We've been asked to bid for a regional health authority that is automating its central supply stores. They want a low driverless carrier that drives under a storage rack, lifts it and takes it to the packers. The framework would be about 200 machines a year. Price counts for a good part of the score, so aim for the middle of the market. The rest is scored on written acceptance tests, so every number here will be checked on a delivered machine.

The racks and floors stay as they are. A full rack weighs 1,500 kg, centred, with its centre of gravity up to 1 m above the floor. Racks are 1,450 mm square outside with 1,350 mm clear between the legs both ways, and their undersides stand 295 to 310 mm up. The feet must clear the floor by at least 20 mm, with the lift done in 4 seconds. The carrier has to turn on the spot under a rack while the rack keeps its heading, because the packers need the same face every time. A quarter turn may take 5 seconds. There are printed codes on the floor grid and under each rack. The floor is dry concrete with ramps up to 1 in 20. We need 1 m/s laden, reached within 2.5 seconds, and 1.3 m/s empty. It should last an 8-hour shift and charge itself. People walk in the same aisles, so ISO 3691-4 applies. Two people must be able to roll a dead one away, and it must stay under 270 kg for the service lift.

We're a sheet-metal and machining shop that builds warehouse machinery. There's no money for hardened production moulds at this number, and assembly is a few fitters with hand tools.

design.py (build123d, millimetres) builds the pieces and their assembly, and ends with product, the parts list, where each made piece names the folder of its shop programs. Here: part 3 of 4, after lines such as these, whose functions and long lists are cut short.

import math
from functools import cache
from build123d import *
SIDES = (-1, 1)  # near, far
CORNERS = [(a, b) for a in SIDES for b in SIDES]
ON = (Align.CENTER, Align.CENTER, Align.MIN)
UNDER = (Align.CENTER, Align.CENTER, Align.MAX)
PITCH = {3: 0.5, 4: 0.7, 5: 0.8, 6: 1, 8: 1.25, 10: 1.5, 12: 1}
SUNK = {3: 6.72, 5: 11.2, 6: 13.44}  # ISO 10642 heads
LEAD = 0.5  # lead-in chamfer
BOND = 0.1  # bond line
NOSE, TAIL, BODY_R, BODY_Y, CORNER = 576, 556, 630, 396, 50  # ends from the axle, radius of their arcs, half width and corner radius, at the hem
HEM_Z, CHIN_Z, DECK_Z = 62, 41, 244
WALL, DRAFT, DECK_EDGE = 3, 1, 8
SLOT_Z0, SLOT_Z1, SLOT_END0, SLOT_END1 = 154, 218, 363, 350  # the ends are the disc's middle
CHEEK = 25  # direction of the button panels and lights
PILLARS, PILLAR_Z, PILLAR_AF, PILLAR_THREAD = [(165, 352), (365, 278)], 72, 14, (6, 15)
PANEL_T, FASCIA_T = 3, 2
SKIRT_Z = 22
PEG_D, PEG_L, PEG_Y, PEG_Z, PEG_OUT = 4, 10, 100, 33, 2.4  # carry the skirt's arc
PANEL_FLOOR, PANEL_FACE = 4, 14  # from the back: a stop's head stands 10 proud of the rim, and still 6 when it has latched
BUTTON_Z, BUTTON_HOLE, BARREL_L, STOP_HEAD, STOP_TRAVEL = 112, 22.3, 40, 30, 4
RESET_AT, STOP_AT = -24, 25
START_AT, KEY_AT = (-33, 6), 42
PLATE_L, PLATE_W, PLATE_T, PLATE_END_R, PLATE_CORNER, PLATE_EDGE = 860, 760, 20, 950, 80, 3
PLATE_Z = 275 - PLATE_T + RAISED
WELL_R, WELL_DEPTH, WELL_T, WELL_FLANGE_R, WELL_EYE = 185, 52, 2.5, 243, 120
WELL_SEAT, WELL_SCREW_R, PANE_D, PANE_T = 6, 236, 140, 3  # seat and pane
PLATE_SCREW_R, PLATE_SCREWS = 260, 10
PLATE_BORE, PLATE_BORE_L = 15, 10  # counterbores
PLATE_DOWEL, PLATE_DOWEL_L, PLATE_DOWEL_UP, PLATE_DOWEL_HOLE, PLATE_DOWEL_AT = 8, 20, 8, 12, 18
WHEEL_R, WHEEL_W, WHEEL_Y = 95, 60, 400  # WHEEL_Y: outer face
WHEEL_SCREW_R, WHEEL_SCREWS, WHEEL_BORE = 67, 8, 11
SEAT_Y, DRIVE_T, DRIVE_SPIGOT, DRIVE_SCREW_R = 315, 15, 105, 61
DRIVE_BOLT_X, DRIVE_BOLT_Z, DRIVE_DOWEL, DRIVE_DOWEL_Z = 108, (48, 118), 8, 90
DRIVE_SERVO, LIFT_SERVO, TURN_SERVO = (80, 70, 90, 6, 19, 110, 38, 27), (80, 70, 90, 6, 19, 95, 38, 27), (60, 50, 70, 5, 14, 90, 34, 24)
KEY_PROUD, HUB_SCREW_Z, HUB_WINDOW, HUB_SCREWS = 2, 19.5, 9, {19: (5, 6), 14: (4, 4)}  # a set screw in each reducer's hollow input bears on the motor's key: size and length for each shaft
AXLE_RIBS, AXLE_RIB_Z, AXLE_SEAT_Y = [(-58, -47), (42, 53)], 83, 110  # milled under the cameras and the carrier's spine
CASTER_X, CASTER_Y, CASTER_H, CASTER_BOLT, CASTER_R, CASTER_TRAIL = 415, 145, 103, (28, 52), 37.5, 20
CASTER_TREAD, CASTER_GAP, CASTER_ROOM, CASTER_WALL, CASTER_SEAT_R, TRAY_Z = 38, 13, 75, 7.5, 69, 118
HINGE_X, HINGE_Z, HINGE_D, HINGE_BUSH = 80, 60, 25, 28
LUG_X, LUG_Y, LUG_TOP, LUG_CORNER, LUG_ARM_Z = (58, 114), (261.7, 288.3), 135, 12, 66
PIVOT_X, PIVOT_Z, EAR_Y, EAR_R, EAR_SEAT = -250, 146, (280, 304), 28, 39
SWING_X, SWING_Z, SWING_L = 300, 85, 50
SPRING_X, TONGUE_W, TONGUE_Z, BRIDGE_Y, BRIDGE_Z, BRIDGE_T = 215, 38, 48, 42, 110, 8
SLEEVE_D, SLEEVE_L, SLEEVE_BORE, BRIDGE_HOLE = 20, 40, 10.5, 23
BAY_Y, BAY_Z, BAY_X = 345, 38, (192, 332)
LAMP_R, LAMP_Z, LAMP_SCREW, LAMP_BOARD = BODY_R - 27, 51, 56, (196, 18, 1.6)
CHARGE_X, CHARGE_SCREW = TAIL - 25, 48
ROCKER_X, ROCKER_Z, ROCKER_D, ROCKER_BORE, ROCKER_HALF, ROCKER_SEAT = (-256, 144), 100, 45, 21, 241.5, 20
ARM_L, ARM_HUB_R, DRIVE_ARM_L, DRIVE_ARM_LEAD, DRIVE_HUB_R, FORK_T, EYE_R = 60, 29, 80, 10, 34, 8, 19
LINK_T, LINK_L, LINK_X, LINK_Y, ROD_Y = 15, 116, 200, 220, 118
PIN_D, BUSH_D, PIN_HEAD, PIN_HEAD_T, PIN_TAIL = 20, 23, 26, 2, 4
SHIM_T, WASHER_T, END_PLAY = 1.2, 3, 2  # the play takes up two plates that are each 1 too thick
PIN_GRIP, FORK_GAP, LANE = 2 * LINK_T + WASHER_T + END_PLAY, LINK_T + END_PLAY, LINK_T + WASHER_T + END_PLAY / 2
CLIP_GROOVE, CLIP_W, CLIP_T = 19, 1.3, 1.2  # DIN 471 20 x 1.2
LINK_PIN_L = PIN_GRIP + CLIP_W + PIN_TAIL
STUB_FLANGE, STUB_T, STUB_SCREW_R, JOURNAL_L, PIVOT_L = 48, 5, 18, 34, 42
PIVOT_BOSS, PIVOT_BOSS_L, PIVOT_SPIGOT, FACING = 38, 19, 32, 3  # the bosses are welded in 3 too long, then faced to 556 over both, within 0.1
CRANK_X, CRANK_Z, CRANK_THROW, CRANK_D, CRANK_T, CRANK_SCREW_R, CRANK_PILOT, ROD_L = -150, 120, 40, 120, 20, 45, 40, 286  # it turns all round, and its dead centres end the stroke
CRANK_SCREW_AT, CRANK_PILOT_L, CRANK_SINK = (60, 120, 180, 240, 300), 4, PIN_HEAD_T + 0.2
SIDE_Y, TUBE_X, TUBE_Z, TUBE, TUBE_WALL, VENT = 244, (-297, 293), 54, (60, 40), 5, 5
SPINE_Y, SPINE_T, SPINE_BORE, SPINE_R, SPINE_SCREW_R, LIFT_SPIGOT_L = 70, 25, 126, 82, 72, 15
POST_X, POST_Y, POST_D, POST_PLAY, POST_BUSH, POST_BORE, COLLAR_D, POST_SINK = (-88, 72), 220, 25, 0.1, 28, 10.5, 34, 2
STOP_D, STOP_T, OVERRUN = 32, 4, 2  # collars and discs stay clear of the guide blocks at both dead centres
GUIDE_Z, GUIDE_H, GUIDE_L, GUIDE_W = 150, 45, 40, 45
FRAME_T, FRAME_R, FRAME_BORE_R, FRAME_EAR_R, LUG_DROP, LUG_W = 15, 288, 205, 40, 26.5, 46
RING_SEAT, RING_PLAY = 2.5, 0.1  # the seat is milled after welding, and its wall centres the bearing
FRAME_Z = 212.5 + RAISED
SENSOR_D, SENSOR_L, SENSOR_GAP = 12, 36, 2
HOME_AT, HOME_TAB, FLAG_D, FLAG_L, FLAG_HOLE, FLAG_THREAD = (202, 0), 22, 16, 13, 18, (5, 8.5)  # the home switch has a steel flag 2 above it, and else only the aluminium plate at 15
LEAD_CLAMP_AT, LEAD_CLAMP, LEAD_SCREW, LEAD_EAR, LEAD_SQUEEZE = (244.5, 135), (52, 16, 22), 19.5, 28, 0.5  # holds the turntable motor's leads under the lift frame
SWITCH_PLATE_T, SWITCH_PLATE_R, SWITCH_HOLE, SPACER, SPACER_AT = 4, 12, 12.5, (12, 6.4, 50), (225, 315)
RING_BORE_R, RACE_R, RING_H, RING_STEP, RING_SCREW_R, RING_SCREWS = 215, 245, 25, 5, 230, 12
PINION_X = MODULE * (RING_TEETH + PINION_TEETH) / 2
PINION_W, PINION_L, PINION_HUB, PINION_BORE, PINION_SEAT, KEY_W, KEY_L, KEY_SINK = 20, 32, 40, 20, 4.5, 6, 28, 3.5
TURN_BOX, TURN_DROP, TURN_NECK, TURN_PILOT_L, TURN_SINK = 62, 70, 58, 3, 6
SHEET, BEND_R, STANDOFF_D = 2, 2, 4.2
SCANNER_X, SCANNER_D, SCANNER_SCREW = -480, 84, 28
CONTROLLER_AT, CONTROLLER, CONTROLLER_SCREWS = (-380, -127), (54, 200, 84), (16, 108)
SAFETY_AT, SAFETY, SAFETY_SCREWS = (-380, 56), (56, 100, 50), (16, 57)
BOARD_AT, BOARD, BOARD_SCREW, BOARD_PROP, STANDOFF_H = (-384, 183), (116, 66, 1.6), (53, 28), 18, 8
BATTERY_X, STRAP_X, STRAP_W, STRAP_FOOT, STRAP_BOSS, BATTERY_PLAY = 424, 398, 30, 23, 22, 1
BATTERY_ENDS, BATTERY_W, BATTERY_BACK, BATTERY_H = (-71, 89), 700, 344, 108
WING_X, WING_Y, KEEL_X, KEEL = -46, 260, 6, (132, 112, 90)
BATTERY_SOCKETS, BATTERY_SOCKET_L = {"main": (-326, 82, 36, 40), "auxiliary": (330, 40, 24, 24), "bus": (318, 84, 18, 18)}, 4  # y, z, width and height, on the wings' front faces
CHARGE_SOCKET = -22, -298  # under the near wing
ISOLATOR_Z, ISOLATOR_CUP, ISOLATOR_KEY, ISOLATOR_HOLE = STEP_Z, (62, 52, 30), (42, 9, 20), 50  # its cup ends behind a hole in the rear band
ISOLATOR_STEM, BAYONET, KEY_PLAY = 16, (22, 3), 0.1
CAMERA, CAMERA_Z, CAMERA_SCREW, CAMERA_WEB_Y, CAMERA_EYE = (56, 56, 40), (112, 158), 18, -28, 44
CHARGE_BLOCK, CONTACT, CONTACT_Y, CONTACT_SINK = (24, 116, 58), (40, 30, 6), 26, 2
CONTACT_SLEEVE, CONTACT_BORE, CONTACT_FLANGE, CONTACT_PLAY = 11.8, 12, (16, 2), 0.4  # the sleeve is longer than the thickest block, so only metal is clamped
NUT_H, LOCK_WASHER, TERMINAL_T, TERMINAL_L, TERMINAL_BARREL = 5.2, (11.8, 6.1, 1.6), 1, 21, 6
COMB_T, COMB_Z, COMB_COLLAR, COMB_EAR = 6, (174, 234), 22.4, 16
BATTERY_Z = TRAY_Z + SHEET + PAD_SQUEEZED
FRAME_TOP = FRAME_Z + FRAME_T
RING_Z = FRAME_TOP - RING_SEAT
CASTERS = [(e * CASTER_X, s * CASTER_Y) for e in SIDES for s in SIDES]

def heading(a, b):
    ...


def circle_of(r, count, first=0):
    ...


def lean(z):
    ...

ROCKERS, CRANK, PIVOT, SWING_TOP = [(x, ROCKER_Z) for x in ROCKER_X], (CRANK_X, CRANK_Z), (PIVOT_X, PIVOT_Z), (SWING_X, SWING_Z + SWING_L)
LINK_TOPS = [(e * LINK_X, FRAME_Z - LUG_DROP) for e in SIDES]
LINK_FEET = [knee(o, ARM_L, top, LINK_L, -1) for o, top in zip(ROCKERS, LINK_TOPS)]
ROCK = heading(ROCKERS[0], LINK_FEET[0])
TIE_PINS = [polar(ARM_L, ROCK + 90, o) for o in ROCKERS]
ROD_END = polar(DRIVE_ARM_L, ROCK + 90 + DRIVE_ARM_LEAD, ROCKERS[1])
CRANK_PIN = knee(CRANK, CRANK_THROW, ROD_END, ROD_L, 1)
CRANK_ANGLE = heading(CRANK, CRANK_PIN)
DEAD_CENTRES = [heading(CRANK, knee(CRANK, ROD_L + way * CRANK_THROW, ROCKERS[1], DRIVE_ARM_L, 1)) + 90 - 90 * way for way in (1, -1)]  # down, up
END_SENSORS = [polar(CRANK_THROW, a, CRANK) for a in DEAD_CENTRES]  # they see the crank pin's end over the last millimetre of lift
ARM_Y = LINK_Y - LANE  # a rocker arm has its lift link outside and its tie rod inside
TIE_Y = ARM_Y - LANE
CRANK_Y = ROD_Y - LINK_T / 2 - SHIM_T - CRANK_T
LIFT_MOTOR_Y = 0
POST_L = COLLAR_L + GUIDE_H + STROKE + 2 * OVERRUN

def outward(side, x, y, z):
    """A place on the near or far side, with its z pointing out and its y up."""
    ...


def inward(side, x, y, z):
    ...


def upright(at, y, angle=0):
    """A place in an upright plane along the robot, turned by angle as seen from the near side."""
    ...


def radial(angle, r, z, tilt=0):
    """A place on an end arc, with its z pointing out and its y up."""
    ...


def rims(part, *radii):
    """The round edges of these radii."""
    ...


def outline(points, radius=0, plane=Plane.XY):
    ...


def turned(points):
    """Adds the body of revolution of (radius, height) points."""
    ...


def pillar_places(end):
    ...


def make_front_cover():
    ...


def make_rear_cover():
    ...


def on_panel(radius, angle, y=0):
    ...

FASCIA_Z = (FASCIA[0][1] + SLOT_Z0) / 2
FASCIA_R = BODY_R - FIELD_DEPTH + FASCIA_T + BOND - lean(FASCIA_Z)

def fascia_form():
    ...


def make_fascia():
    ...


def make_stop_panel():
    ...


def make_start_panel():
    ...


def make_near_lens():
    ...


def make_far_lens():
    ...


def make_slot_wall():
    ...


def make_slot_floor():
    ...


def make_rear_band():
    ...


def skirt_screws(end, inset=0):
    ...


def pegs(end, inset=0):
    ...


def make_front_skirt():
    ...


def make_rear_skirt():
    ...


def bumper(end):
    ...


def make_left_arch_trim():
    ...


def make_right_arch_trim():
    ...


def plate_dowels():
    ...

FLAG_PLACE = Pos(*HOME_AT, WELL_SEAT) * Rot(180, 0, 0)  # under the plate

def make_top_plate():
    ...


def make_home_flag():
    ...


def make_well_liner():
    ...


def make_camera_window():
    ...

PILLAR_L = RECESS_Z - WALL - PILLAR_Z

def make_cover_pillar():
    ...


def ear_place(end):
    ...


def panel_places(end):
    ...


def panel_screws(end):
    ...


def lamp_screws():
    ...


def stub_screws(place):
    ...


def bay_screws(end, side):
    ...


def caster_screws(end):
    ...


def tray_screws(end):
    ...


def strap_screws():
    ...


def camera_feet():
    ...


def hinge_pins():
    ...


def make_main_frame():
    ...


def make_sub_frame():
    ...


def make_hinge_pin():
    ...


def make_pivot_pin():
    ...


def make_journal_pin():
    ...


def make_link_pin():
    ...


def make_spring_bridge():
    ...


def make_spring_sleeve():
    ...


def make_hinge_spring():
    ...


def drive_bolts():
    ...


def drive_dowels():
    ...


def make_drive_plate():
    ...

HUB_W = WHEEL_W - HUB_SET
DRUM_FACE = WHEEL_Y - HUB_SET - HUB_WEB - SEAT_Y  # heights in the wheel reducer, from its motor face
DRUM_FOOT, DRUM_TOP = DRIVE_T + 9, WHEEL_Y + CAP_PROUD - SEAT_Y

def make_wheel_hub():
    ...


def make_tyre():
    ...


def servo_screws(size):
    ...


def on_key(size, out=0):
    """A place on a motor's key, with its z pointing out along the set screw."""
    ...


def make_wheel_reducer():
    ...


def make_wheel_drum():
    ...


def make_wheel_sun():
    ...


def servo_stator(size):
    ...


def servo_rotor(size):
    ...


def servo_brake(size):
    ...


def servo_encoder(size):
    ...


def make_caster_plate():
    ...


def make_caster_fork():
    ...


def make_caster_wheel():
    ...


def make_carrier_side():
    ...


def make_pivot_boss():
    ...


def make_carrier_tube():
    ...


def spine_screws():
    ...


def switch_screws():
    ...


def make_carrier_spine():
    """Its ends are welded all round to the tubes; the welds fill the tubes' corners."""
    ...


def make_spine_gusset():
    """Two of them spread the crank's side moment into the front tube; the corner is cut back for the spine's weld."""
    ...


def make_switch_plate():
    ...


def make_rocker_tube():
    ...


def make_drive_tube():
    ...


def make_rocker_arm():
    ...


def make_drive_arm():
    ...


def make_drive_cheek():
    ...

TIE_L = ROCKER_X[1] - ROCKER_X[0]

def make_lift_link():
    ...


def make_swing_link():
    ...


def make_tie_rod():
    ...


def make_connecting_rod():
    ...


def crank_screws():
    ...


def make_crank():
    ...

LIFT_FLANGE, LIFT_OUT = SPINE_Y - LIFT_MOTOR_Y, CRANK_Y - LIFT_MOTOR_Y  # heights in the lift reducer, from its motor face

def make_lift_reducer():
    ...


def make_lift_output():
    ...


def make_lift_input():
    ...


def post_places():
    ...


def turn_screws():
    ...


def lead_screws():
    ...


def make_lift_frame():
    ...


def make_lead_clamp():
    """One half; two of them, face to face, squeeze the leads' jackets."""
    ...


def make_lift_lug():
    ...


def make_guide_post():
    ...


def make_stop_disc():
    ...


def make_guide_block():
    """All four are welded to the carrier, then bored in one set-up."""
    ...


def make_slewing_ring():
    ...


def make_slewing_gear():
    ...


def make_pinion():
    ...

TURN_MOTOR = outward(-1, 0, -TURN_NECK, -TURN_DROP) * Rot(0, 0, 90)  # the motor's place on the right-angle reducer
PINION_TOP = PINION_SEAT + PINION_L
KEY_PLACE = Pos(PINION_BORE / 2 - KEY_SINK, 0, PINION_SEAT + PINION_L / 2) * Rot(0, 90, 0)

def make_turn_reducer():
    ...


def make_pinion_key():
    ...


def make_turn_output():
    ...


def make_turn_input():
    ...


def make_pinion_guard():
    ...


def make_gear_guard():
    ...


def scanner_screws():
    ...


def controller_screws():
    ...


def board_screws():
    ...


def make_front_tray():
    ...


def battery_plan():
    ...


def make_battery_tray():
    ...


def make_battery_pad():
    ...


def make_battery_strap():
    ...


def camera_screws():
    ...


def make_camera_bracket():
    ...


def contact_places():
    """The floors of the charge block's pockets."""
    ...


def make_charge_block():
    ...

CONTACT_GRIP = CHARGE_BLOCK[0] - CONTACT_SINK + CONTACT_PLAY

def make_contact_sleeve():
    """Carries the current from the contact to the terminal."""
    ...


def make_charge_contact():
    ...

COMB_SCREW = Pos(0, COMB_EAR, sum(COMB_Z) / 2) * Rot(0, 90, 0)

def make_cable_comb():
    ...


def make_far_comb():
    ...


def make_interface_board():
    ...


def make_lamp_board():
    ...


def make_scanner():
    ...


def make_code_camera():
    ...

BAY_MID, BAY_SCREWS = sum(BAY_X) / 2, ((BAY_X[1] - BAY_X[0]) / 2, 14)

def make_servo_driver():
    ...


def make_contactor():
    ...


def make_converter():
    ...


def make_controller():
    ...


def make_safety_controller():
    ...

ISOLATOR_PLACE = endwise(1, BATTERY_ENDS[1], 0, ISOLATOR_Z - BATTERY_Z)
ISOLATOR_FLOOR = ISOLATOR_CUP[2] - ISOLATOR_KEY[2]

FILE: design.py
def make_battery():
    with BuildPart() as pack:
        extrude(outline(battery_plan()), BATTERY_H, dir=(0, 0, 1))
        fillet(pack.edges(), 4)
        with BuildPart() as keel:
            with Locations((KEEL_X, 0)):
                Box(*KEEL, align=UNDER)
            fillet(keel.edges().filter_by(lambda e: e.center().Z < 0), 4)
        for y, z, width, height in BATTERY_SOCKETS.values():  # each takes only its own plug
            with Locations((WING_X, y, z)):
                Box(2 * BATTERY_SOCKET_L, width, height)
        with Locations(CHARGE_SOCKET):
            Box(20, 30, 2 * BATTERY_SOCKET_L)
        with Locations(ISOLATOR_PLACE):
            Cylinder(ISOLATOR_CUP[0] / 2, ISOLATOR_CUP[2], align=ON)
            Cylinder(ISOLATOR_STEM / 2, ISOLATOR_CUP[2], align=ON, mode=Mode.SUBTRACT)
            Cylinder(BAYONET[0] / 2, BAYONET[1], align=ON, mode=Mode.SUBTRACT)
            with Locations((0, 0, ISOLATOR_FLOOR)):
                Cylinder(ISOLATOR_CUP[1] / 2, ISOLATOR_CUP[2], align=ON, mode=Mode.SUBTRACT)
    return pack.part


def make_isolator_key():
    with BuildPart() as key:
        Box(*ISOLATOR_KEY, align=ON)
        fillet(key.edges().group_by(Axis.Z)[-1] + key.edges().filter_by(Axis.Z), 3)
        Cylinder(12, 3, align=ON)
        Cylinder((ISOLATOR_STEM - KEY_PLAY) / 2, ISOLATOR_FLOOR, align=UNDER)
        with Locations((0, 0, -ISOLATOR_FLOOR)):
            Cylinder((BAYONET[0] - KEY_PLAY) / 2, BAYONET[1] - KEY_PLAY, align=ON)
    return key.part


def panel_barrel(recess):
    with BuildPart() as body:
        Cylinder(14.5, 7, align=ON)
        chamfer(body.edges().group_by(Axis.Z)[-1], 1)
        Cylinder(11, BARREL_L, align=UNDER)
        with Locations((0, 0, 7)):
            Cylinder(8, recess, align=UNDER, mode=Mode.SUBTRACT)
    return body.part


def make_stop_button():
    return panel_barrel(6 + STOP_TRAVEL)


def make_stop_head():
    with BuildPart() as head:
        with Locations((0, 0, 7 + STOP_TRAVEL)):
            Cylinder(STOP_HEAD / 2, 12, align=ON)
        fillet(head.edges().group_by(Axis.Z)[-1], 6)
        with Locations((0, 0, 1)):
            Cylinder(7.95, 10, align=ON)
        with Locations((0, 0, 23)):
            Cylinder(6, 1.2, mode=Mode.SUBTRACT)
    return head.part


def make_push_button():
    tabs = [(0, 0), *circle_of(5.5, 4)]
    with BuildPart() as body:
        Cylinder(12.5, 2.2, align=ON)
        chamfer(body.edges().sort_by(Axis.Z)[-1], 0.8)
        Cylinder(11, 16, align=UNDER)
        Cylinder(10, 30, align=UNDER)
        with Locations(*[(x, y, -30) for x, y in tabs]):
            Box(0.5, 2.8, 7, align=UNDER)
        with Locations(*[Pos(x, y, -35) * Rot(0, 90, 0) for x, y in tabs]):
            Cylinder(0.6, 1, mode=Mode.SUBTRACT)
        with Locations((0, 0, 2.2)):
            Cylinder(9.7, 0.5, mode=Mode.SUBTRACT)  # light ring
            Cylinder(8.6, 5.6, align=UNDER, mode=Mode.SUBTRACT)
    return body.part


def make_button_cap():
    with BuildPart() as cap:
        with Locations((0, 0, -0.3)):
            Cylinder(8.5, 2.8, align=ON)
        fillet(cap.edges().sort_by(Axis.Z)[-1], 0.25)
    return cap.part


def make_button_nut():
    with BuildPart() as part:
        with Locations((0, 0, -5)):
            add(nut(22.08, 25, 3))
    return part.part


def make_main_switch():
    return panel_barrel(6)


def make_service_socket():
    return panel_barrel(14)


def make_switch_knob():
    with BuildPart() as knob:
        with Locations((0, 0, 7)):
            Cylinder(12, 5, align=ON)
            Box(7, 26, 16, align=ON)
            Cylinder(7.95, 6, align=UNDER)
        fillet(knob.edges().group_by(Axis.Z)[-1], 2)
    return knob.part


def nut(d, across, height):
    with BuildPart() as part:
        with BuildSketch():
            RegularPolygon(across / 2, 6, major_radius=False)
            Circle(d / 2, mode=Mode.SUBTRACT)
        extrude(amount=height)
    return part.part


def make_proximity_switch():
    with BuildPart() as switch:
        Cylinder(SENSOR_D / 2, SENSOR_L, align=ON)
        chamfer(switch.edges().filter_by(GeomType.CIRCLE), 0.6)
    return switch.part


def ring(outer, inner, height):
    with BuildPart() as part:
        Cylinder(outer / 2, height, align=ON)
        Hole(inner / 2)
    return part.part


def wrapped_bush(bore, outer, length):
    with BuildPart() as bush:
        Cylinder(outer / 2, length, align=ON)
        chamfer(bush.edges().filter_by(GeomType.CIRCLE), 1, math.tan(math.radians(20)), reference=bush.faces().filter_by(GeomType.CYLINDER)[0])
        Hole(bore / 2)
        chamfer(rims(bush, bore / 2), 0.3)
        with Locations((0, -outer / 2, 0)):
            Box(0.1 + 0.008 * outer, outer, 3 * length, mode=Mode.SUBTRACT)  # the joint
    return bush.part


def flanged_bush(bore, outer, length, flange):
    wall = (outer - bore) / 2
    with BuildPart() as bush:
        turned([(bore / 2, wall - length), (outer / 2 - 0.3, wall - length), (outer / 2, wall - length + 0.6), (outer / 2, 0), (flange / 2, 0), (flange / 2, wall), (bore / 2, wall)])
    return bush.part


def make_circlip():
    with BuildPart() as clip:
        with BuildSketch():
            with Locations((0, 0.5)):
                Circle(CLIP_GROOVE / 2 + 2.1)
            with Locations((0, -CLIP_GROOVE / 2 - 0.5)):
                RectangleRounded(11.6, 6.6, 1.5)
                Rectangle(3.6, 9, mode=Mode.SUBTRACT)
            Circle(CLIP_GROOVE / 2, mode=Mode.SUBTRACT)
            with Locations(*[(s * 3.8, -11) for s in SIDES]):
                Circle(1, mode=Mode.SUBTRACT)
        extrude(amount=CLIP_T)
    return clip.part


def socket(across, top, depth):
    with BuildSketch(Plane.XY.offset(top)) as hexagon:
        RegularPolygon(across / 2, 6, major_radius=False)
    extrude(hexagon.sketch, -depth, mode=Mode.SUBTRACT)


def shank(d, length):
    return [(0, -length), (d / 2 - LEAD, -length), (d / 2, LEAD - length)]


@cache
def cap_screw(d, length):  # ISO 4762
    head, key = {3: (5.5, 2.5), 4: (7, 3), 5: (8.5, 4), 6: (10, 5), 8: (13, 6), 10: (16, 8)}[d]
    with BuildPart() as screw:
        turned([*shank(d, length), (d / 2, 0), (head / 2, 0), (head / 2, 0.9 * d), (head / 2 - 0.1 * d, d), (0, d)])
        socket(key, d, 0.55 * d)
    return screw.part


@cache
def button_screw(d, length):  # ISO 7380
    head, height, key = {3: (5.7, 1.65, 2), 4: (7.6, 2.2, 2.5), 5: (9.5, 2.75, 3), 6: (10.5, 3.3, 4)}[d]
    with BuildPart() as screw:
        turned([*shank(d, length), (d / 2, 0), (head / 2, 0), (head / 2, 0.15 * height), (0.38 * head, 0.7 * height), (0.23 * head, height), (0, height)])
        socket(key, height, 0.6 * height)
    return screw.part


@cache
def sunk_screw(d, length):  # ISO 10642
    with BuildPart() as screw:
        turned([*shank(d, length), (d / 2, (d - SUNK[d]) / 2), (SUNK[d] / 2, 0), (0, 0)])
        socket({3: 2, 5: 3, 6: 4}[d], 0, 0.4 * d)
    return screw.part


def make_lock_washer():  # DIN 127 B, pressed flat
    with BuildPart() as washer:
        add(ring(*LOCK_WASHER))
        with Locations(Pos(LOCK_WASHER[0] / 2, 0, LOCK_WASHER[2] / 2) * Rot(30, 0, 0)):
            Box(LOCK_WASHER[0] - 2, 0.4, 4 * LOCK_WASHER[2], mode=Mode.SUBTRACT)
    return washer.part


def make_ring_terminal():
    with BuildPart() as terminal:
        with BuildSketch():
            Circle(5.5)
            Rectangle(TERMINAL_BARREL - 1, TERMINAL_L - 8, align=(Align.CENTER, Align.MAX))
            Circle(3.25, mode=Mode.SUBTRACT)
        extrude(amount=TERMINAL_T)
        with Locations(Pos(0, -TERMINAL_L, TERMINAL_BARREL / 2 + 0.1) * Rot(-90, 0, 0)):
            Cylinder(TERMINAL_BARREL / 2, 10, align=ON)
    return terminal.part


def rod(d, length):
    with BuildPart() as pin:
        Cylinder(d / 2, length, align=ON)
        chamfer(pin.edges().filter_by(GeomType.CIRCLE), 0.1 * d)
    return pin.part


def stud(d, length):
    with BuildPart() as part:
        turned([*shank(d, length), (d / 2, 0), (0, 0)])
    return part.part


def hub_screw(size):  # ISO 4026
    d, length = HUB_SCREWS[size[4]]
    with BuildPart() as screw:
        turned([*shank(d, length), (d / 2, 0), (0, 0)])
        socket(d / 2, 0, 0.4 * d)
    return screw.part


def make_standoff():
    with BuildPart() as part:
        Cylinder(STANDOFF_D / 2, STANDOFF_H, align=ON)
        Hole(1.5)
    return part.part


if __name__ == "__main__":
    UP, DOWN, FORE, AFT = [0, 0, 1], [0, 0, -1], [-1, 0, 0], [1, 0, 0]
    FLIP = Rot(180, 0, 0)
    FORKS, FORK_FACE = [s * (FORK_GAP + FORK_T) / 2 for s in SIDES], FORK_GAP / 2 + FORK_T
    SENSOR_Y, SWITCH_PLATE_Y = CRANK_Y + CRANK_SINK + LINK_PIN_L + SENSOR_GAP, SPINE_Y + SPINE_T + SPACER[2]
    DOWN_AT, UP_AT = (round(CRANK_ANGLE - a, 1) for a in DEAD_CENTRES)

    drives = [outward(s, 0, SEAT_Y, WHEEL_R) for s in SIDES]
    wheels = [d * Pos(0, 0, WHEEL_Y - WHEEL_W - SEAT_Y) for d in drives]
    lift_drive = outward(1, CRANK_X, LIFT_MOTOR_Y, CRANK_Z)
    crank = outward(1, CRANK_X, CRANK_Y, CRANK_Z) * Rot(0, 0, 180 - CRANK_ANGLE)
    turn_drive = Pos(PINION_X, 0, FRAME_Z)
    turn_motor = turn_drive * TURN_MOTOR
    hub_screws = [place * on_key(size, HUB_SCREWS[size[4]][1]) for place, size in zip([*drives, lift_drive, turn_motor], (DRIVE_SERVO, DRIVE_SERVO, LIFT_SERVO, TURN_SERVO))]
    pivots = [outward(s, x, EAR_Y[1], z) for x, z in map(ear_place, SIDES) for s in SIDES]
    bosses = [outward(s, PIVOT_X, SIDE_Y + LINK_T, PIVOT_Z) for s in SIDES]
    journals = [outward(s, x, SIDE_Y + LINK_T, z) for x, z in ROCKERS for s in SIDES]
    SWING_LANE = SIDE_Y + LINK_T / 2 + LANE
    swing_links = [upright((SWING_X, SWING_Z), s * SWING_LANE, 90) for s in SIDES]
    lift_links = [upright(foot, s * LINK_Y, heading(foot, top)) for foot, top in zip(LINK_FEET, LINK_TOPS) for s in SIDES]
    tie_rods = [upright(TIE_PINS[0], s * TIE_Y) for s in SIDES]
    conrod = upright(CRANK_PIN, ROD_Y, heading(CRANK_PIN, ROD_END))
    eyes = [p * Pos(x, 0) for places, length in ((lift_links, LINK_L), (tie_rods, TIE_L), ([conrod], ROD_L), (swing_links, SWING_L)) for p in places for x in (0, length)]
    # Link pins are pressed in: the first ten into arms and carrier, each with a washer, the next into the crank, and the last five through forks, whose cheeks the press backs
    link_pins = [*(inward(s, x, ARM_Y - LINK_T / 2, z) for x, z in LINK_FEET for s in SIDES), *(outward(s, x, ARM_Y + LINK_T / 2, z) for x, z in TIE_PINS for s in SIDES),
                 *(inward(s, SWING_X, SIDE_Y, SWING_Z + SWING_L) for s in SIDES), crank * Pos(CRANK_THROW, 0, CRANK_SINK) * FLIP,
                 inward(1, ROD_END[0], ROD_Y - FORK_FACE, ROD_END[1]), *(outward(s, x, LINK_Y + FORK_FACE, z) for x, z in LINK_TOPS for s in SIDES)]

    guides = [Pos(x, y, GUIDE_Z) * Rot(0, 0, 0 if y > 0 else 180) for x, y in post_places()]
    flag, lead_clamp = Pos(0, 0, PLATE_Z) * FLAG_PLACE, Pos(*LEAD_CLAMP_AT, FRAME_Z - LEAD_CLAMP[2])
    switches = [outward(1, x, SENSOR_Y, z) for x, z in END_SENSORS] + [flag * Pos(0, 0, FLAG_L + SENSOR_GAP)]
    panels = panel_places(-1) + panel_places(1)
    fascia = radial(180, FASCIA_R, FASCIA_Z, DRAFT)
    fascia_screws = [fascia * on_panel(FASCIA_R, a, y) for a, y in fascia_form()[3]]
    stops = [place * Pos(STOP_AT, 0, PANEL_FACE) for place in panels[::2]]
    buttons = [panels[0] * Pos(RESET_AT, 0, PANEL_FACE), *(panels[1] * Pos(-u, 0, PANEL_FACE) for u in START_AT)]
    main_switch, service = panels[1] * Pos(-KEY_AT, 0, PANEL_FACE), panels[2] * Pos(RESET_AT, 0, PANEL_FACE)
    isolator = Pos(BATTERY_X, 0, BATTERY_Z) * ISOLATOR_PLACE * Pos(0, 0, ISOLATOR_FLOOR)
    arches = [outward(s, 0, BODY_Y - lean(WHEEL_R) + BOND / 2, WHEEL_R) * Rot(-DRAFT, 0, 0) for s in SIDES]
    pillars = [Pos(x, y, PILLAR_Z) for e in SIDES for x, y in pillar_places(e)]
    contacts = [Pos(CHARGE_X, 0, HEM_Z) * place for place in contact_places()]
    terminals = [place * Pos(0, 0, -CONTACT_GRIP - CONTACT_FLANGE[1]) * Rot(0, 180, 0) for place in contacts]
    combs = [Pos(x, y) * Rot(0, 0, 0 if y > 0 else 180) for e in SIDES for x, y in pillar_places(e)[:2]]
    standoffs = [Pos(x, y, TRAY_Z) for x, y in controller_screws() + board_screws()]
    STANDOFF_Z = TRAY_Z + STANDOFF_H

    def at(places, piece):
        return [place * piece for place in places]

    def level(points, z, turn=Pos()):
        return [Pos(x, y, z) * turn for x, y in points]

    def each(places, inner):
        return [place * p for place in places for p in inner]

    assembly = Compound(children=[
        make_main_frame(),  # Main frame-1
        make_sub_frame(),  # Sub-frame-1
        *at(level(CASTERS, CASTER_H), make_caster_plate()),  # Caster plate
        *at(level(CASTERS, CASTER_H), make_caster_fork()),  # Caster fork
        *at([upright((x + CASTER_TRAIL, CASTER_R), y) for x, y in CASTERS], make_caster_wheel()),  # Caster wheel
        *at(level(caster_screws(-1) + caster_screws(1), CASTER_H - 6, FLIP), cap_screw(8, 20)),  # Caster screw
        *at([place(s, HINGE_X, y, HINGE_Z) for s in SIDES for place, y in ((outward, LUG_Y[1]), (inward, LUG_Y[0]))], flanged_bush(25, 28, 11.5, 35)),  # Hinge bush
        *at(hinge_pins(), make_hinge_pin()),  # Hinge pin
        Pos(SPRING_X, 0, TONGUE_Z) * make_spring_sleeve(),  # Spring sleeve-1
        Pos(SPRING_X, 0, TONGUE_Z) * make_hinge_spring(),  # Hinge spring-1
        Pos(SPRING_X, 0, BRIDGE_Z) * make_spring_bridge(),  # Spring bridge-1
        *at(level([(SPRING_X, s * BRIDGE_Y) for s in SIDES], BRIDGE_Z + BRIDGE_T), cap_screw(8, 25)),  # Bridge screw
        Pos(SPRING_X, 0, TONGUE_Z + SLEEVE_L) * cap_screw(10, 60),  # Spring screw-1
        *at(drives, make_drive_plate()),  # Drive plate
        *at(each(drives, level(drive_dowels(), -14)), rod(DRIVE_DOWEL, 24)),  # Drive dowel
        *at(each(drives, level(drive_bolts(), DRIVE_T)), cap_screw(10, 35)),  # Drive bolt
        *at(drives, make_wheel_reducer()),  # Wheel reducer
        *at(drives, make_wheel_drum()),  # Wheel reducer drum
        *at(drives, make_wheel_sun()),  # Wheel reducer sun
        *at(each(drives, level(circle_of(DRIVE_SCREW_R, 8, 22.5), 7, FLIP)), cap_screw(6, 16)),  # Reducer screw
        *at(drives, servo_stator(DRIVE_SERVO)),  # Drive stator
        *at(drives, servo_rotor(DRIVE_SERVO)),  # Drive rotor
        *at(drives, servo_brake(DRIVE_SERVO)),  # Drive brake
        *at(drives, servo_encoder(DRIVE_SERVO)),  # Drive encoder
        *at(each([*drives, lift_drive], level(servo_screws(DRIVE_SERVO), -10, FLIP)), cap_screw(6, 20)),  # Motor screw
        *at(hub_screws[:3], hub_screw(DRIVE_SERVO)),  # Hub screw
        *at(wheels, make_wheel_hub()),  # Wheel hub
        *at(wheels, make_tyre()),  # Tyre
        *at(each(wheels, level(circle_of(WHEEL_SCREW_R, WHEEL_SCREWS, 22.5), HUB_W - 8)), cap_screw(6, 25)),  # Wheel screw
        *at([upright((0, 0), s * (SIDE_Y + LINK_T / 2)) for s in SIDES], make_carrier_side()),  # Carrier side
        *at([upright((x, TUBE_Z), 0) for x in TUBE_X], make_carrier_tube()),  # Carrier tube
        upright((0, 0), SPINE_Y + SPINE_T / 2) * make_carrier_spine(),  # Carrier spine-1
        *at([Pos(TUBE_X[0] + TUBE[0] / 2, y, TUBE_Z) * turn for y, turn in ((SPINE_Y, FLIP), (SPINE_Y + SPINE_T, Pos()))], make_spine_gusset()),  # Spine gusset
        *at(bosses, make_pivot_boss()),  # Pivot boss
        *at(each(bosses, [Pos(0, 0, PIVOT_BOSS_L)]) + [outward(s, x, ROCKER_HALF, z) for x, z in ROCKERS for s in SIDES], flanged_bush(20, 23, 16.5, 30)),  # Pivot bush
        *at(pivots, make_pivot_pin()),  # Pivot pin
        *at(journals, make_journal_pin()),  # Journal pin
        *at([p * Pos(0, 0, STUB_T) for place in pivots + journals for p in stub_screws(place)], cap_screw(6, 20)),  # Pin screw
        crank * Pos(CRANK_THROW, 0, CRANK_T) * ring(28, PIN_D, SHIM_T),  # Shim-1
        *at(swing_links, make_swing_link()),  # Swing link
        upright(ROCKERS[0], 0, ROCK) * make_rocker_tube(),  # Rocker tube-1
        upright(ROCKERS[1], 0, ROCK) * make_drive_tube(),  # Drive tube-1
        *at([upright(o, s * ARM_Y, ROCK) for o in ROCKERS for s in SIDES], make_rocker_arm()),  # Rocker arm
        upright(ROCKERS[1], ROD_Y + FORKS[0], ROCK) * make_drive_arm(),  # Drive arm-1
        upright(ROCKERS[1], ROD_Y + FORKS[1], ROCK) * make_drive_cheek(),  # Drive cheek-1
        *at(lift_links, make_lift_link()),  # Lift link
        *at(tie_rods, make_tie_rod()),  # Tie rod
        conrod * make_connecting_rod(),  # Connecting rod-1
        *at(each(eyes, [Pos(0, 0, -LINK_T / 2)]), wrapped_bush(PIN_D, BUSH_D, LINK_T)),  # Link bush
        *at(link_pins, make_link_pin()),  # Link pin
        *at(each(link_pins[:10], [Pos(0, 0, -LINK_T - WASHER_T)]), ring(37, 21, WASHER_T)),  # Link washer
        *at(each(link_pins, [Pos(0, 0, -PIN_GRIP - (CLIP_W + CLIP_T) / 2)]), make_circlip()),  # Circlip
        lift_drive * make_lift_reducer(),  # Lift reducer-1
        crank * Pos(0, 0, -LIFT_OUT) * make_lift_output(),  # Lift reducer output-1
        lift_drive * make_lift_input(),  # Lift reducer input-1
        *at([outward(1, x, SPINE_Y + SPINE_T, z) for x, z in spine_screws()], cap_screw(8, 35)),  # Spine screw
        lift_drive * servo_stator(LIFT_SERVO),  # Lift stator-1
        lift_drive * servo_rotor(LIFT_SERVO),  # Lift rotor-1
        lift_drive * servo_brake(LIFT_SERVO),  # Lift brake-1
        lift_drive * servo_encoder(LIFT_SERVO),  # Lift encoder-1
        crank * make_crank(),  # Crank-1
        *at(each([crank], level(crank_screws(), CRANK_T - 10.5)), cap_screw(10, 25)),  # Crank screw
        *at(guides, make_guide_block()),  # Guide block
        *at(each(guides, [Pos(0, 0, z) for z in (LEAD, GUIDE_H - 20 - LEAD)]), wrapped_bush(POST_D, POST_BUSH, 20)),  # Guide bush
        Pos(0, 0, FRAME_Z) * make_lift_frame(),  # Lift frame-1
        *at([upright(top, s * (LINK_Y + f)) for top in LINK_TOPS for s in SIDES for f in FORKS], make_lift_lug()),  # Lift lug
        Pos(PINION_X, 0, FRAME_TOP) * make_pinion_guard(),  # Pinion guard-1
        Pos(0, 0, FRAME_TOP) * make_gear_guard(),  # Gear guard-1
        *at(level(post_places(), FRAME_Z + POST_SINK), make_guide_post()),  # Guide post
        *at(level(post_places(), FRAME_Z + POST_SINK - POST_L - STOP_T), make_stop_disc()),  # Stop disc
        *at(level(post_places(), FRAME_Z + POST_SINK - POST_L - STOP_T, FLIP), cap_screw(10, 140)),  # Post screw
        *at([outward(1, x, SPINE_Y + SPINE_T, z) for x, z in switch_screws()], ring(*SPACER)),  # Switch spacer
        upright((0, 0), SWITCH_PLATE_Y + SWITCH_PLATE_T) * make_switch_plate(),  # Switch plate-1
        *at([outward(1, x, SWITCH_PLATE_Y + SWITCH_PLATE_T, z) for x, z in switch_screws()], cap_screw(6, 65)),  # Switch screw
        *at(switches, make_proximity_switch()),  # Proximity switch
        *at([*(outward(1, x, y, z) for y in (SWITCH_PLATE_Y - 4, SWITCH_PLATE_Y + SWITCH_PLATE_T) for x, z in END_SENSORS), Pos(*HOME_AT, RING_Z) * Rot(0, 0, 90)], nut(12, 17, 4)),  # Switch nut
        *at([lead_clamp, lead_clamp * FLIP], make_lead_clamp()),  # Lead clamp
        *at(level(lead_screws(), FRAME_Z - 2 * LEAD_CLAMP[2], FLIP), cap_screw(5, 55)),  # Clamp screw
        Pos(0, 0, RING_Z) * make_slewing_ring(),  # Slewing ring-1
        Pos(0, 0, RING_Z) * make_slewing_gear(),  # Slewing gear-1
        *at(level(circle_of(RING_SCREW_R, RING_SCREWS), RING_Z + RING_H - 12), cap_screw(8, 25)),  # Ring screw
        turn_drive * make_turn_reducer(),  # Turn reducer-1
        turn_drive * make_turn_output(),  # Turn reducer output-1
        turn_motor * make_turn_input(),  # Turn reducer input-1
        *at(level(turn_screws(), FRAME_TOP - TURN_SINK), cap_screw(5, 20)),  # Turn reducer screw
        turn_motor * servo_stator(TURN_SERVO),  # Turn stator-1
        turn_motor * servo_rotor(TURN_SERVO),  # Turn rotor-1
        turn_motor * servo_brake(TURN_SERVO),  # Turn brake-1
        turn_motor * servo_encoder(TURN_SERVO),  # Turn encoder-1
        *at(each([turn_motor], level(servo_screws(TURN_SERVO), -10, FLIP)), cap_screw(5, 20)),  # Turn motor screw
        hub_screws[3] * hub_screw(TURN_SERVO),  # Turn hub screw-1
        turn_drive * KEY_PLACE * make_pinion_key(),  # Pinion key-1
        turn_drive * Pos(0, 0, PINION_SEAT) * make_pinion(),  # Pinion-1
        turn_drive * Pos(0, 0, PINION_TOP) * ring(25, 6.4, 1.5),  # Pinion washer-1
        turn_drive * Pos(0, 0, PINION_TOP + 1.5) * button_screw(6, 16),  # Pinion screw-1
        *at(level(plate_dowels(), PLATE_Z + PLATE_DOWEL_UP - PLATE_DOWEL_L), rod(PLATE_DOWEL, PLATE_DOWEL_L)),  # Plate dowel
        Pos(0, 0, PLATE_Z) * make_top_plate(),  # Top plate-1
        *at(level(circle_of(PLATE_SCREW_R, PLATE_SCREWS), PLATE_Z + PLATE_T - PLATE_BORE_L), cap_screw(8, 25)),  # Plate screw
        Pos(0, 0, PLATE_Z + WELL_SEAT) * make_well_liner(),  # Well liner-1
        Pos(0, 0, PLATE_Z + WELL_SEAT - WELL_DEPTH + BOND / 2) * make_camera_window(),  # Camera window-1
        *at(level(circle_of(WELL_SCREW_R, 4), PLATE_Z + WELL_SEAT - WELL_T, FLIP), button_screw(5, 12)),  # Well screw
        flag * make_home_flag(),  # Home flag-1
        flag * Pos(0, 0, FLAG_L) * sunk_screw(5, 20),  # Flag screw-1
        Pos(0, 0, AXLE_RIB_Z) * make_camera_bracket(),  # Camera bracket-1
        *at([Pos(0, 0, CAMERA_Z[0]) * Rot(0, 180, 0), Pos(0, 0, CAMERA_Z[1])], make_code_camera()),  # Code camera
        *at([upright(p, CAMERA_WEB_Y - SHEET) for p in camera_screws()] + level(camera_feet(), AXLE_RIB_Z + SHEET), cap_screw(4, 10)),  # Camera screw
        Pos(0, 0, TRAY_Z) * make_front_tray(),  # Front tray-1
        *at(level(tray_screws(-1) + tray_screws(1), TRAY_Z + SHEET), button_screw(5, 16)),  # Tray screw
        *at(standoffs, make_standoff()),  # Standoff
        Pos(SCANNER_X, 0, TRAY_Z + SHEET) * make_scanner(),  # Laser scanner-1
        *at(level(scanner_screws(), TRAY_Z, FLIP), cap_screw(5, 10)),  # Scanner screw
        Pos(*CONTROLLER_AT, STANDOFF_Z) * make_controller(),  # Controller-1
        Pos(*SAFETY_AT, STANDOFF_Z) * make_safety_controller(),  # Safety controller-1
        Pos(*BOARD_AT, STANDOFF_Z) * Rot(0, 0, 90) * make_interface_board(),  # Interface board-1
        *at(level(controller_screws(), STANDOFF_Z + 3) + level(board_screws(), STANDOFF_Z + BOARD[2]) + each(lamp_screws(), [Pos(0, 0, LAMP_BOARD[2])]), cap_screw(3, 8)),  # Board screw
        *at([radial(180 - s * CHEEK, LAMP_R, LAMP_Z) for s in SIDES], make_lamp_board()),  # Lamp board
        *at(level([(-BAY_MID, s * BAY_Y) for s in SIDES], BAY_Z), make_servo_driver()),  # Servo driver
        Pos(BAY_MID, -BAY_Y, BAY_Z) * make_contactor(),  # Contactor unit-1
        Pos(BAY_MID, BAY_Y, BAY_Z) * make_converter(),  # Converter-1
        *at(level([p for e, s in CORNERS for p in bay_screws(e, s)], BAY_Z + 3), cap_screw(5, 16)),  # Bay screw
        Pos(BATTERY_X, 0, TRAY_Z) * make_battery_tray(),  # Battery tray-1
        *at(level([(BATTERY_X, s * CASTER_Y) for s in SIDES], TRAY_Z + SHEET), make_battery_pad()),  # Battery pad
        Pos(BATTERY_X, 0, BATTERY_Z) * make_battery(),  # Battery-1
        isolator * make_isolator_key(),  # Isolator key-1
        Pos(STRAP_X, 0, BAY_Z) * make_battery_strap(),  # Battery strap-1
        *at(level(strap_screws(), BAY_Z + SHEET), cap_screw(5, 16)),  # Strap screw
        Pos(CHARGE_X, 0, HEM_Z) * make_charge_block(),  # Charge block-1
        *at(contacts, make_charge_contact()),  # Charge contact
        *at(each(contacts, [Pos(0, 0, CONTACT[2])]), sunk_screw(6, 40)),  # Contact screw
        *at(contacts, make_contact_sleeve()),  # Contact sleeve
        *at(terminals, make_ring_terminal()),  # Ring terminal
        *at(each(terminals, [Pos(0, 0, TERMINAL_T)]), make_lock_washer()),  # Lock washer
        *at(each(terminals, [Pos(0, 0, TERMINAL_T + LOCK_WASHER[2])]), nut(6, 10, NUT_H)),  # Terminal nut
        *at(level([(CHARGE_X, s * CHARGE_SCREW) for s in SIDES], HEM_Z + CHARGE_BLOCK[2]), ring(10, 5.3, 1)),  # Block washer
        *at(level([(CHARGE_X, s * CHARGE_SCREW) for s in SIDES], HEM_Z + CHARGE_BLOCK[2] + 1), cap_screw(5, 70)),  # Block screw
        *at(pillars, make_cover_pillar()),  # Cover pillar
        *at(each(pillars, [Pos(0, 0, 12.5)]), stud(6, 25)),  # Pillar stud
        *at(each(pillars, [Pos(0, 0, PILLAR_L + WALL)]), ring(18, 6.4, 1.6)),  # Cover washer
        *at(each(pillars, [Pos(0, 0, PILLAR_L + WALL + 1.6)]), button_screw(6, 16)),  # Cover screw
        *at(combs[::2], make_cable_comb()),  # Cable comb
        *at(combs[1::2], make_far_comb()),  # Far comb
        *at(each(combs, [COMB_SCREW * Pos(0, 0, COMB_T)]), cap_screw(4, 16)),  # Comb screw
        *at(each(combs, [COMB_SCREW * Pos(0, 0, -COMB_T) * FLIP]), nut(4, 7, 3.2)),  # Comb nut
        *at(each(pegs(-1, PANEL_T) + pegs(1, PANEL_T), [Pos(0, 0, PEG_OUT - PEG_L)]), rod(PEG_D, PEG_L)),  # Skirt peg
        make_front_skirt(),  # Front skirt-1
        make_rear_skirt(),  # Rear skirt-1
        *at(skirt_screws(-1) + skirt_screws(1), sunk_screw(3, 10)),  # Skirt screw
        Pos(0, 0, SKIRT_Z + 0.5) * bumper(-1),  # Front bumper-1
        Pos(0, 0, SKIRT_Z + 0.5) * bumper(1),  # Rear bumper-1
        radial(180 + CHEEK, BODY_R, CHIN_Z) * make_near_lens(),  # Near lens-1
        radial(180 - CHEEK, BODY_R, CHIN_Z) * make_far_lens(),  # Far lens-1
        make_front_cover(),  # Front cover-1
        make_rear_cover(),  # Rear cover-1
        Pos(0, 0, SLOT_Z0) * make_slot_floor(),  # Slot floor-1
        Pos(0, 0, SLOT_Z0 + PANEL_T) * make_slot_wall(),  # Slot wall-1
        make_rear_band(),  # Rear band-1
        fascia * make_fascia(),  # Fascia-1
        *at(fascia_screws, button_screw(4, 10)),  # Fascia screw
        *at(each(fascia_screws, [Pos(0, 0, -FASCIA_T - 1.5 * BOND - WALL) * FLIP]), nut(4, 7, 3.2)),  # Fascia nut
        *at(panels[::2], make_stop_panel()),  # Stop panel
        panels[1] * make_start_panel(),  # Start panel-1
        *at(each(panel_screws(-1) + panel_screws(1), [Pos(0, 0, PANEL_FLOOR)]), button_screw(4, 16)),  # Panel screw
        *at(arches, make_left_arch_trim()),  # Left arch trim
        *at(arches, make_right_arch_trim()),  # Right arch trim
        *at(stops, make_stop_button()),  # Stop button
        *at(stops, make_stop_head()),  # Stop button head
        *at(buttons, make_push_button()),  # Push button
        *at(buttons, make_button_cap()),  # Push button cap
        *at(each(buttons, [Pos(0, 0, 2 - PANEL_FLOOR)]), make_button_nut()),  # Push button nut
        main_switch * make_main_switch(),  # Main switch-1
        main_switch * make_switch_knob(),  # Main switch knob-1
        service * make_service_socket(),  # Service socket-1
        *at(each([*stops, main_switch, service], [Pos(0, 0, -PANEL_FLOOR - 4)]), nut(22, 26, 4)),  # Panel nut
    ])

    def n(name, *numbers):
        return [f"{name}-{k}" for k in numbers or (1,)]

    def run(name, size, k=1):
        """The k-th set of size copies."""
        return n(name, *range(size * (k - 1) + 1, size * k + 1))

    def ones(*names, k=1):
        return [f"{name}-{k}" for name in names]

    def made(name, material, finish, **more):
        return {name: {"folder": name.lower().replace(" ", "_").replace("-", "_"), "material": material, "finish": finish, **more}}

    def unit(name, parts):
        return {piece: {"bought": name, "material": "steel", "finish": finish, "grams": grams, **(more[0] if more else {})} for piece, (finish, grams, *more) in parts.items()}

    def bores(d, points, z0, z1):
        return [{"male": False, "d": d, "pitch": PITCH[d], "from": [x, y, z0], "to": [x, y, z1]} for x, y in points]

    def barrel(d, pitch, z0, z1, male=True):
        return {"threads": [{"male": male, "d": d, "pitch": pitch, "from": [0, 0, z0], "to": [0, 0, z1]}]}

    def hub_thread(size):
        d = HUB_SCREWS[size[4]][0]
        return {"threads": [{"male": False, "d": d, "pitch": PITCH[d], "from": [size[4] - 1, 0, HUB_SCREW_Z], "to": list(on_key(size).position)}]}

    def way(place, z=1):
        return [round(v, 4) + 0.0 for v in (place * Pos(0, 0, z)).position - place.position]

    def put(copies, direction=None, travel=40):
        return {"put": copies, "from": direction, "travel": travel} if direction else {"put": copies}

    def group(name, steps, direction, travel):
        return [{"group": name, "steps": steps}, put(["@" + name], direction, travel)]

    def across(side):
        return [0, side, 0]

    def hinge(name, on, moves, x, y, z, axis=(0, 1, 0), **more):
        return {"name": name, "type": "hinge", "on": on, "moves": moves, "at": [x, y, z], "axis": list(axis), **more}

    def pushed(name, on, place, travel):
        return {"name": name, "type": "slide", "on": on, "moves": name, "at": list(place.position), "axis": way(place, -1), "range": [0, travel]}

    def loop(a, b, x, y, z):
        return {"between": [a, b], "at": [x, y, z], "axis": [0, 1, 0]}

    SIDE_NAMES, END_NAMES, BUTTON_NAMES = ("near", "far"), ("front", "rear"), ("reset", "start", "release")
    HANDS = list(zip((1, 2), SIDES, SIDE_NAMES))
    QUARTERS = [(2 * i + k, i, s, f"{END_NAMES[i]} {name}") for i in (0, 1) for k, s, name in HANDS]
    BLUE, DARK, STEEL, ZINC, ALU, BLACK = "#3f78c4 plastic", "#48474b plastic", "#3c4044 paint", "zinc steel", "aluminium", "black paint"
    S355, SHEET_STEEL, PIN_STEEL = "structural steel S355", "galvanised steel DX51D", "alloy steel 42CrMo4"
    BUSH = {"material": "mild steel strip with sintered bronze and PTFE lining", "finish": "tin-plated steel"}
    neck = [(TURN_MOTOR * Pos(x, y, 0), TURN_MOTOR * Pos(x, y, 14)) for x, y in servo_screws(TURN_SERVO)]

    pieces = {
        **made("Main frame", "aluminium A356", STEEL), **made("Sub-frame", "aluminium A356", STEEL),  # the foundry heat-treats both to T6 before they are machined
        **made("Front cover", "ABS", BLUE), **made("Rear cover", "ABS", BLUE), **made("Well liner", "ABS", "#242326 plastic"),
        **{k: v for name in ("Slot wall", "Rear band", "Fascia", "Front skirt", "Rear skirt") for k, v in made(name, "ABS", DARK).items()},
        **made("Slot floor", "ABS", DARK), **made("Camera window", "acrylic", "clear"), **made("Near lens", "acrylic", "white plastic"), **made("Far lens", "acrylic", "white plastic"),
        **{k: v for name in ("Left arch trim", "Right arch trim", "Stop panel", "Start panel", "Cable comb", "Far comb", "Lead clamp") for k, v in made(name, "PA12", DARK).items()},
        **made("Top plate", "aluminium 6061-T6", "#626064 paint"), **made("Cover pillar", "aluminium 6061-T6", ALU),
        **{k: v for name in ("Hinge pin", "Pivot pin", "Journal pin", "Link pin", "Guide post", "Crank") for k, v in made(name, PIN_STEEL, "blackened steel").items()},
        **{k: v for name in ("Carrier side", "Carrier tube", "Carrier spine", "Spine gusset", "Pivot boss", "Guide block", "Rocker tube", "Drive tube", "Rocker arm", "Drive arm", "Drive cheek", "Lift frame", "Lift lug", "Pinion guard", "Gear guard")
           for k, v in made(name, S355, STEEL).items()},
        **{k: v for name in ("Lift link", "Swing link", "Tie rod", "Connecting rod", "Drive plate", "Spring bridge", "Stop disc", "Switch plate") for k, v in made(name, S355, ZINC).items()},
        **made("Spring sleeve", "free-cutting steel 11SMnPb30", ZINC), **made("Home flag", "free-cutting steel 11SMnPb30", ZINC), **made("Hinge spring", "spring steel", "blackened steel"),
        **made("Wheel hub", "aluminium 6061-T6", "#48474b paint"), **made("Tyre", "rubber", "#cf5a1e plastic"),
        **made("Pinion", "case-hardening steel 16MnCr5", "steel"),
        **{k: v for name in ("Front tray", "Battery tray", "Battery strap", "Camera bracket") for k, v in made(name, SHEET_STEEL, ZINC).items()},
        **made("Battery pad", "foam", "black rubber"), **made("Charge block", "phenolic laminate", "black plastic"), **made("Charge contact", "copper", "nickel"), **made("Contact sleeve", "copper", "nickel"),
        **made("Interface board", "FR4", "green plastic"), **made("Lamp board", "FR4", "white plastic"),
        **unit("twin-wheel swivel castor 75, treads 2 x 38, polyurethane, 600 kg", {"Caster plate": (ZINC, 520), "Caster fork": (ZINC, 760), "Caster wheel": ("#cf5a1e plastic", 980)}),
        **unit("planetary wheel reducer 20:1, 200 N m, sealed, wheel bearings for 8 kN", {
            "Wheel reducer": ("steel", 3500, {"threads": bores(6, servo_screws(DRIVE_SERVO), 0, 14) + bores(6, circle_of(DRIVE_SCREW_R, 8, 22.5), DRIVE_T, DRUM_FOOT - 1)}),
            "Wheel reducer drum": ("#48474b paint", 3200, {"threads": bores(6, circle_of(WHEEL_SCREW_R, WHEEL_SCREWS, 22.5), DRUM_FACE, DRUM_FACE - 17)}), "Wheel reducer sun": ("steel", 200, hub_thread(DRIVE_SERVO))}),
        **unit("servo motor 48 V 1000 W, 80 flange, 3.2 N m, 3000 rpm, with 24 V brake 4 N m and 17-bit encoder", {"Drive stator": (BLACK, 2100), "Drive rotor": ("steel", 900), "Drive brake": (BLACK, 750), "Drive encoder": ("black plastic", 150)}),
        **unit("servo motor 48 V 750 W, 80 flange, 2.4 N m, 3000 rpm, with 24 V brake 4 N m and absolute encoder", {"Lift stator": (BLACK, 1750), "Lift rotor": ("steel", 750), "Lift brake": (BLACK, 750), "Lift encoder": ("black plastic", 150)}),
        **unit("servo motor 48 V 400 W, 60 flange, 1.27 N m, 3000 rpm, with 24 V brake 1.5 N m and absolute encoder", {"Turn stator": (BLACK, 950), "Turn rotor": ("steel", 350), "Turn brake": (BLACK, 400), "Turn encoder": ("black plastic", 100)}),
        **unit("cycloidal reducer 320:1, 650 N m, sealed, with main bearing", {
            "Lift reducer": ("steel", 4600, {"threads": bores(6, servo_screws(LIFT_SERVO), 0, 14) + bores(8, circle_of(SPINE_SCREW_R, 8, 22.5), LIFT_FLANGE, LIFT_FLANGE - 14)}),
            "Lift reducer output": ("steel", 3100, {"threads": bores(10, crank_screws(), LIFT_OUT, LIFT_OUT - 20)}), "Lift reducer input": ("steel", 200, hub_thread(LIFT_SERVO))}),
        **unit("right-angle planetary reducer 30:1, size 62, shaft 20, 55 N m", {
            "Turn reducer": (ALU, 1500, {"threads": bores(5, servo_screws(TURN_SERVO), 0, -12) + [{"male": False, "d": 5, "pitch": 0.8, "from": list(a.position), "to": list(b.position)} for a, b in neck]}),
            "Turn reducer output": ("steel", 480, {"threads": bores(6, [(0, 0)], PINION_TOP - 0.5, PINION_TOP - 16.5)}), "Turn reducer input": ("steel", 100, hub_thread(TURN_SERVO))}),
        **unit("four-point ball slewing bearing 430 x 555 x 30, 220 outer teeth of module 2.5, centring diameter 490, lip seals", {
            "Slewing ring": ("steel", 8700), "Slewing gear": ("steel", 9500, {"threads": bores(8, circle_of(PLATE_SCREW_R, PLATE_SCREWS), RING_STEP + RING_H, RING_STEP + RING_H - 19)})}),
        **unit("safety laser scanner 24 V 4 W, 270 degrees, 8 switched fields, Ethernet", {"Laser scanner": ("#17171a plastic", 600, {"material": "aluminium", "threads": bores(5, [(x - SCANNER_X, y) for x, y in scanner_screws()], 0, 11)})}),
        **unit("code reading camera 24 V 3 W with ring light, Ethernet", {"Code camera": (BLACK, 180, {"material": "aluminium", "threads": [
            {"male": False, "d": 4, "pitch": 0.7, "from": [w * CAMERA_SCREW, -CAMERA[1] / 2, 0], "to": [w * CAMERA_SCREW, 9 - CAMERA[1] / 2, 0]} for w in SIDES]})}),
        **unit("vehicle controller 24 V 20 W with inertial sensor, radio, CAN and Ethernet", {"Controller": ("#55595e paint", 1100, {"material": "aluminium"})}),

        **unit("two-channel safety controller 24 V 4 W, PL e, with tested 2 A outputs, off-delay, speed monitor and CAN", {"Safety controller": ("#e0b400 plastic", 300, {"material": "pa6"})}),
        **unit("two-axis servo driver 48 V, 2 x 30 A (80 A peak), with braking resistor, two-channel safe torque off, home input, and brake outputs on a 24 V input of their own", {"Servo driver": (BLACK, 950, {"material": "aluminium"})}),
        **unit("contactor unit 48 V 150 A: two contactors in series with 24 V coils and mirror contacts, precharge and 125 A fuse", {"Contactor unit": ("grey plastic", 950, {"material": "pa6"})}),
        **unit("DC converter 48 V to 24 V, 240 W, with two decoupled inputs", {"Converter": (ALU, 550, {"material": "aluminium"})}),
        **unit("lithium iron phosphate battery 48 V 40 Ah, cased to drawing, with protection board, remote switch input, charge switch, fuse, thermistor, fused 10 A auxiliary outlet and 200 A key isolator", {
            "Battery": ("#2b2f36 paint", 18500), "Isolator key": ("#c8200e plastic", 15, {"material": "pa6"})}),
        **unit("pressure-sensitive safety edge 17 x 6.5 x 1240 with end caps, self-adhesive, 24 V", {"Front bumper": ("#38373a rubber", 160, {"material": "rubber EPDM"})}),
        **unit("pressure-sensitive safety edge 17 x 6.5 x 1200 with end caps, self-adhesive, 24 V", {"Rear bumper": ("#38373a rubber", 155, {"material": "rubber EPDM"})}),
        **unit("inductive proximity switch M12 x 1, flush, range 4 mm, 24 V", {"Proximity switch": ("nickel", 25, barrel(12, 1, 0, SENSOR_L))}),
        **unit("emergency stop button 22 mm, 30 mm low head, twist release, 2 NC", {"Stop button": ("black plastic", 35, {"material": "pa6", **barrel(22, 1, 0, -16)}), "Stop button head": ("#c8200e plastic", 12, {"material": "pa6"})}),
        **unit("panel push button 22 mm, momentary, flush, 5 A, lit 24 V", {
            "Push button": ("stainless steel", 28.8, {"material": "stainless steel 304", **barrel(22, 1, 0, -16)}), "Push button cap": ("stainless steel", 4.8, {"material": "stainless steel 304"}),
            "Push button nut": ("nickel", 5, {"material": "nickel brass", **barrel(22, 1, -2, -5, False)})}),
        **unit("panel selector switch 22 mm, 2 positions, 2 poles, maintained, 24 V 10 A", {"Main switch": ("black plastic", 35, {"material": "pa6", **barrel(22, 1, 0, -16)}), "Main switch knob": ("black plastic", 8, {"material": "pa6"})}),
        **unit("sealed panel socket 22 mm, 2 poles, keyed, 60 V 10 A", {"Service socket": ("black plastic", 25, {"material": "pa6", **barrel(22, 1, 0, -16)})}),
        **unit("panel nut M22 x 1", {"Panel nut": ("nickel", 5, barrel(22, 1, 0, 4, False))}),
        **unit("lock nut M12 x 1", {"Switch nut": ("nickel", 4, barrel(12, 1, 0, 4, False))}),
        "Hinge bush": {"bought": "flanged composite bush 25 x 28 x 11.5, flange 35", "grams": 15, **BUSH},
        "Pivot bush": {"bought": "flanged composite bush 20 x 23 x 16.5, flange 30", "grams": 16, **BUSH},
        "Link bush": {"bought": "wrapped composite bush 20 x 23 x 15", "grams": 12, **BUSH},
        "Guide bush": {"bought": "wrapped composite bush 25 x 28 x 20", "grams": 19, **BUSH},
        "Circlip": {"bought": "shaft circlip DIN 471 20 x 1.2, groove 19 x 1.3", "material": "spring steel", "finish": "blackened steel", "grams": 1.3, "flexible": True},
        "Switch spacer": {"bought": "aluminium round spacer M6 x 50, plain, outside 12", "material": "aluminium", "finish": ALU, "grams": 11},
        "Lock washer": {"bought": "spring lock washer M6, DIN 127 B, 6.1 x 11.8 x 1.6", "material": "spring steel", "finish": ZINC, "grams": 0.9},
        "Ring terminal": {"bought": "crimp ring terminal DIN 46234, M6, 6 mm2", "material": "copper", "finish": "tin-plated steel", "grams": 2},
        "Pinion key": {"bought": "parallel key DIN6885 A 6 x 6 x 28, steel C45", "material": "steel C45", "finish": "steel", "grams": 7.5},
        "Shim": {"bought": "shim ring DIN 988 20 x 28 x 1.2", "material": "spring steel", "finish": "steel", "grams": 2.8},
        "Cover washer": {"bought": "large washer ISO7093 M6, 18 x 1.6", "material": "steel", "finish": ZINC, "grams": 2.8},
        "Pinion washer": {"bought": "large or penny washer M6, 25 x 1.5", "material": "steel", "finish": ZINC, "grams": 5.4},
        **{name: {"bought": size} for name, size in {
            "Caster screw": "ISO4762 M8x20", "Bridge screw": "ISO4762 M8x25", "Spring screw": "ISO4762 M10x60", "Drive dowel": "ISO2338 8x24", "Drive bolt": "ISO4762 M10x35",
            "Reducer screw": "ISO4762 M6x16", "Motor screw": "ISO4762 M6x20", "Hub screw": "ISO4026 M5x6", "Turn hub screw": "ISO4026 M4x4", "Pin screw": "ISO4762 M6x20", "Spine screw": "ISO4762 M8x35", "Crank screw": "ISO4762 M10x25",
            "Link washer": "ISO7089 M20", "Post screw": "ISO4762 M10x140", "Switch screw": "ISO4762 M6x65", "Ring screw": "ISO4762 M8x25", "Turn reducer screw": "ISO4762 M5x20", "Plate dowel": "ISO2338 8x20",
            "Turn motor screw": "ISO4762 M5x20", "Pinion screw": "ISO7380 M6x16", "Camera screw": "ISO4762 M4x10", "Tray screw": "ISO7380 M5x16", "Standoff": "STANDOFF M3x8",
            "Scanner screw": "ISO4762 M5x10", "Board screw": "ISO4762 M3x8", "Bay screw": "ISO4762 M5x16", "Strap screw": "ISO4762 M5x16",
            "Contact screw": "ISO10642 M6x40", "Block screw": "ISO4762 M5x70", "Pillar stud": "ROD M6x25", "Cover screw": "ISO7380 M6x16",
            "Flag screw": "ISO10642 M5x20", "Clamp screw": "ISO4762 M5x55", "Terminal nut": "ISO4032 M6", "Block washer": "ISO7089 M5", "Comb screw": "ISO4762 M4x16", "Comb nut": "ISO4032 M4", "Skirt peg": "ISO2338 4x10", "Fascia nut": "ISO4032 M4"}.items()},
        **{name: {"bought": size, "finish": "blackened steel"} for name, size in {
            "Wheel screw": "ISO4762 M6x25", "Plate screw": "ISO4762 M8x25", "Well screw": "ISO7380 M5x12", "Fascia screw": "ISO7380 M4x10", "Panel screw": "ISO7380 M4x16", "Skirt screw": "ISO10642 M3x10"}.items()},
    }
    # The screws of casters, hinge, drives, lift and turntable, and the pillars' studs, are set with medium threadlocker; the crank's screws are of class 12.9.

    pieces["Lift frame"]["threads"] = bores(SENSOR_D, [HOME_AT], 0, FRAME_T - RING_SEAT)

    def pinned(k):
        return ones("Link pin", "Circlip", k=k) + n("Link washer", k) * (k <= 10)

    comb_names = ones("Cable comb", "Far comb") + ones("Cable comb", "Far comb", k=2)
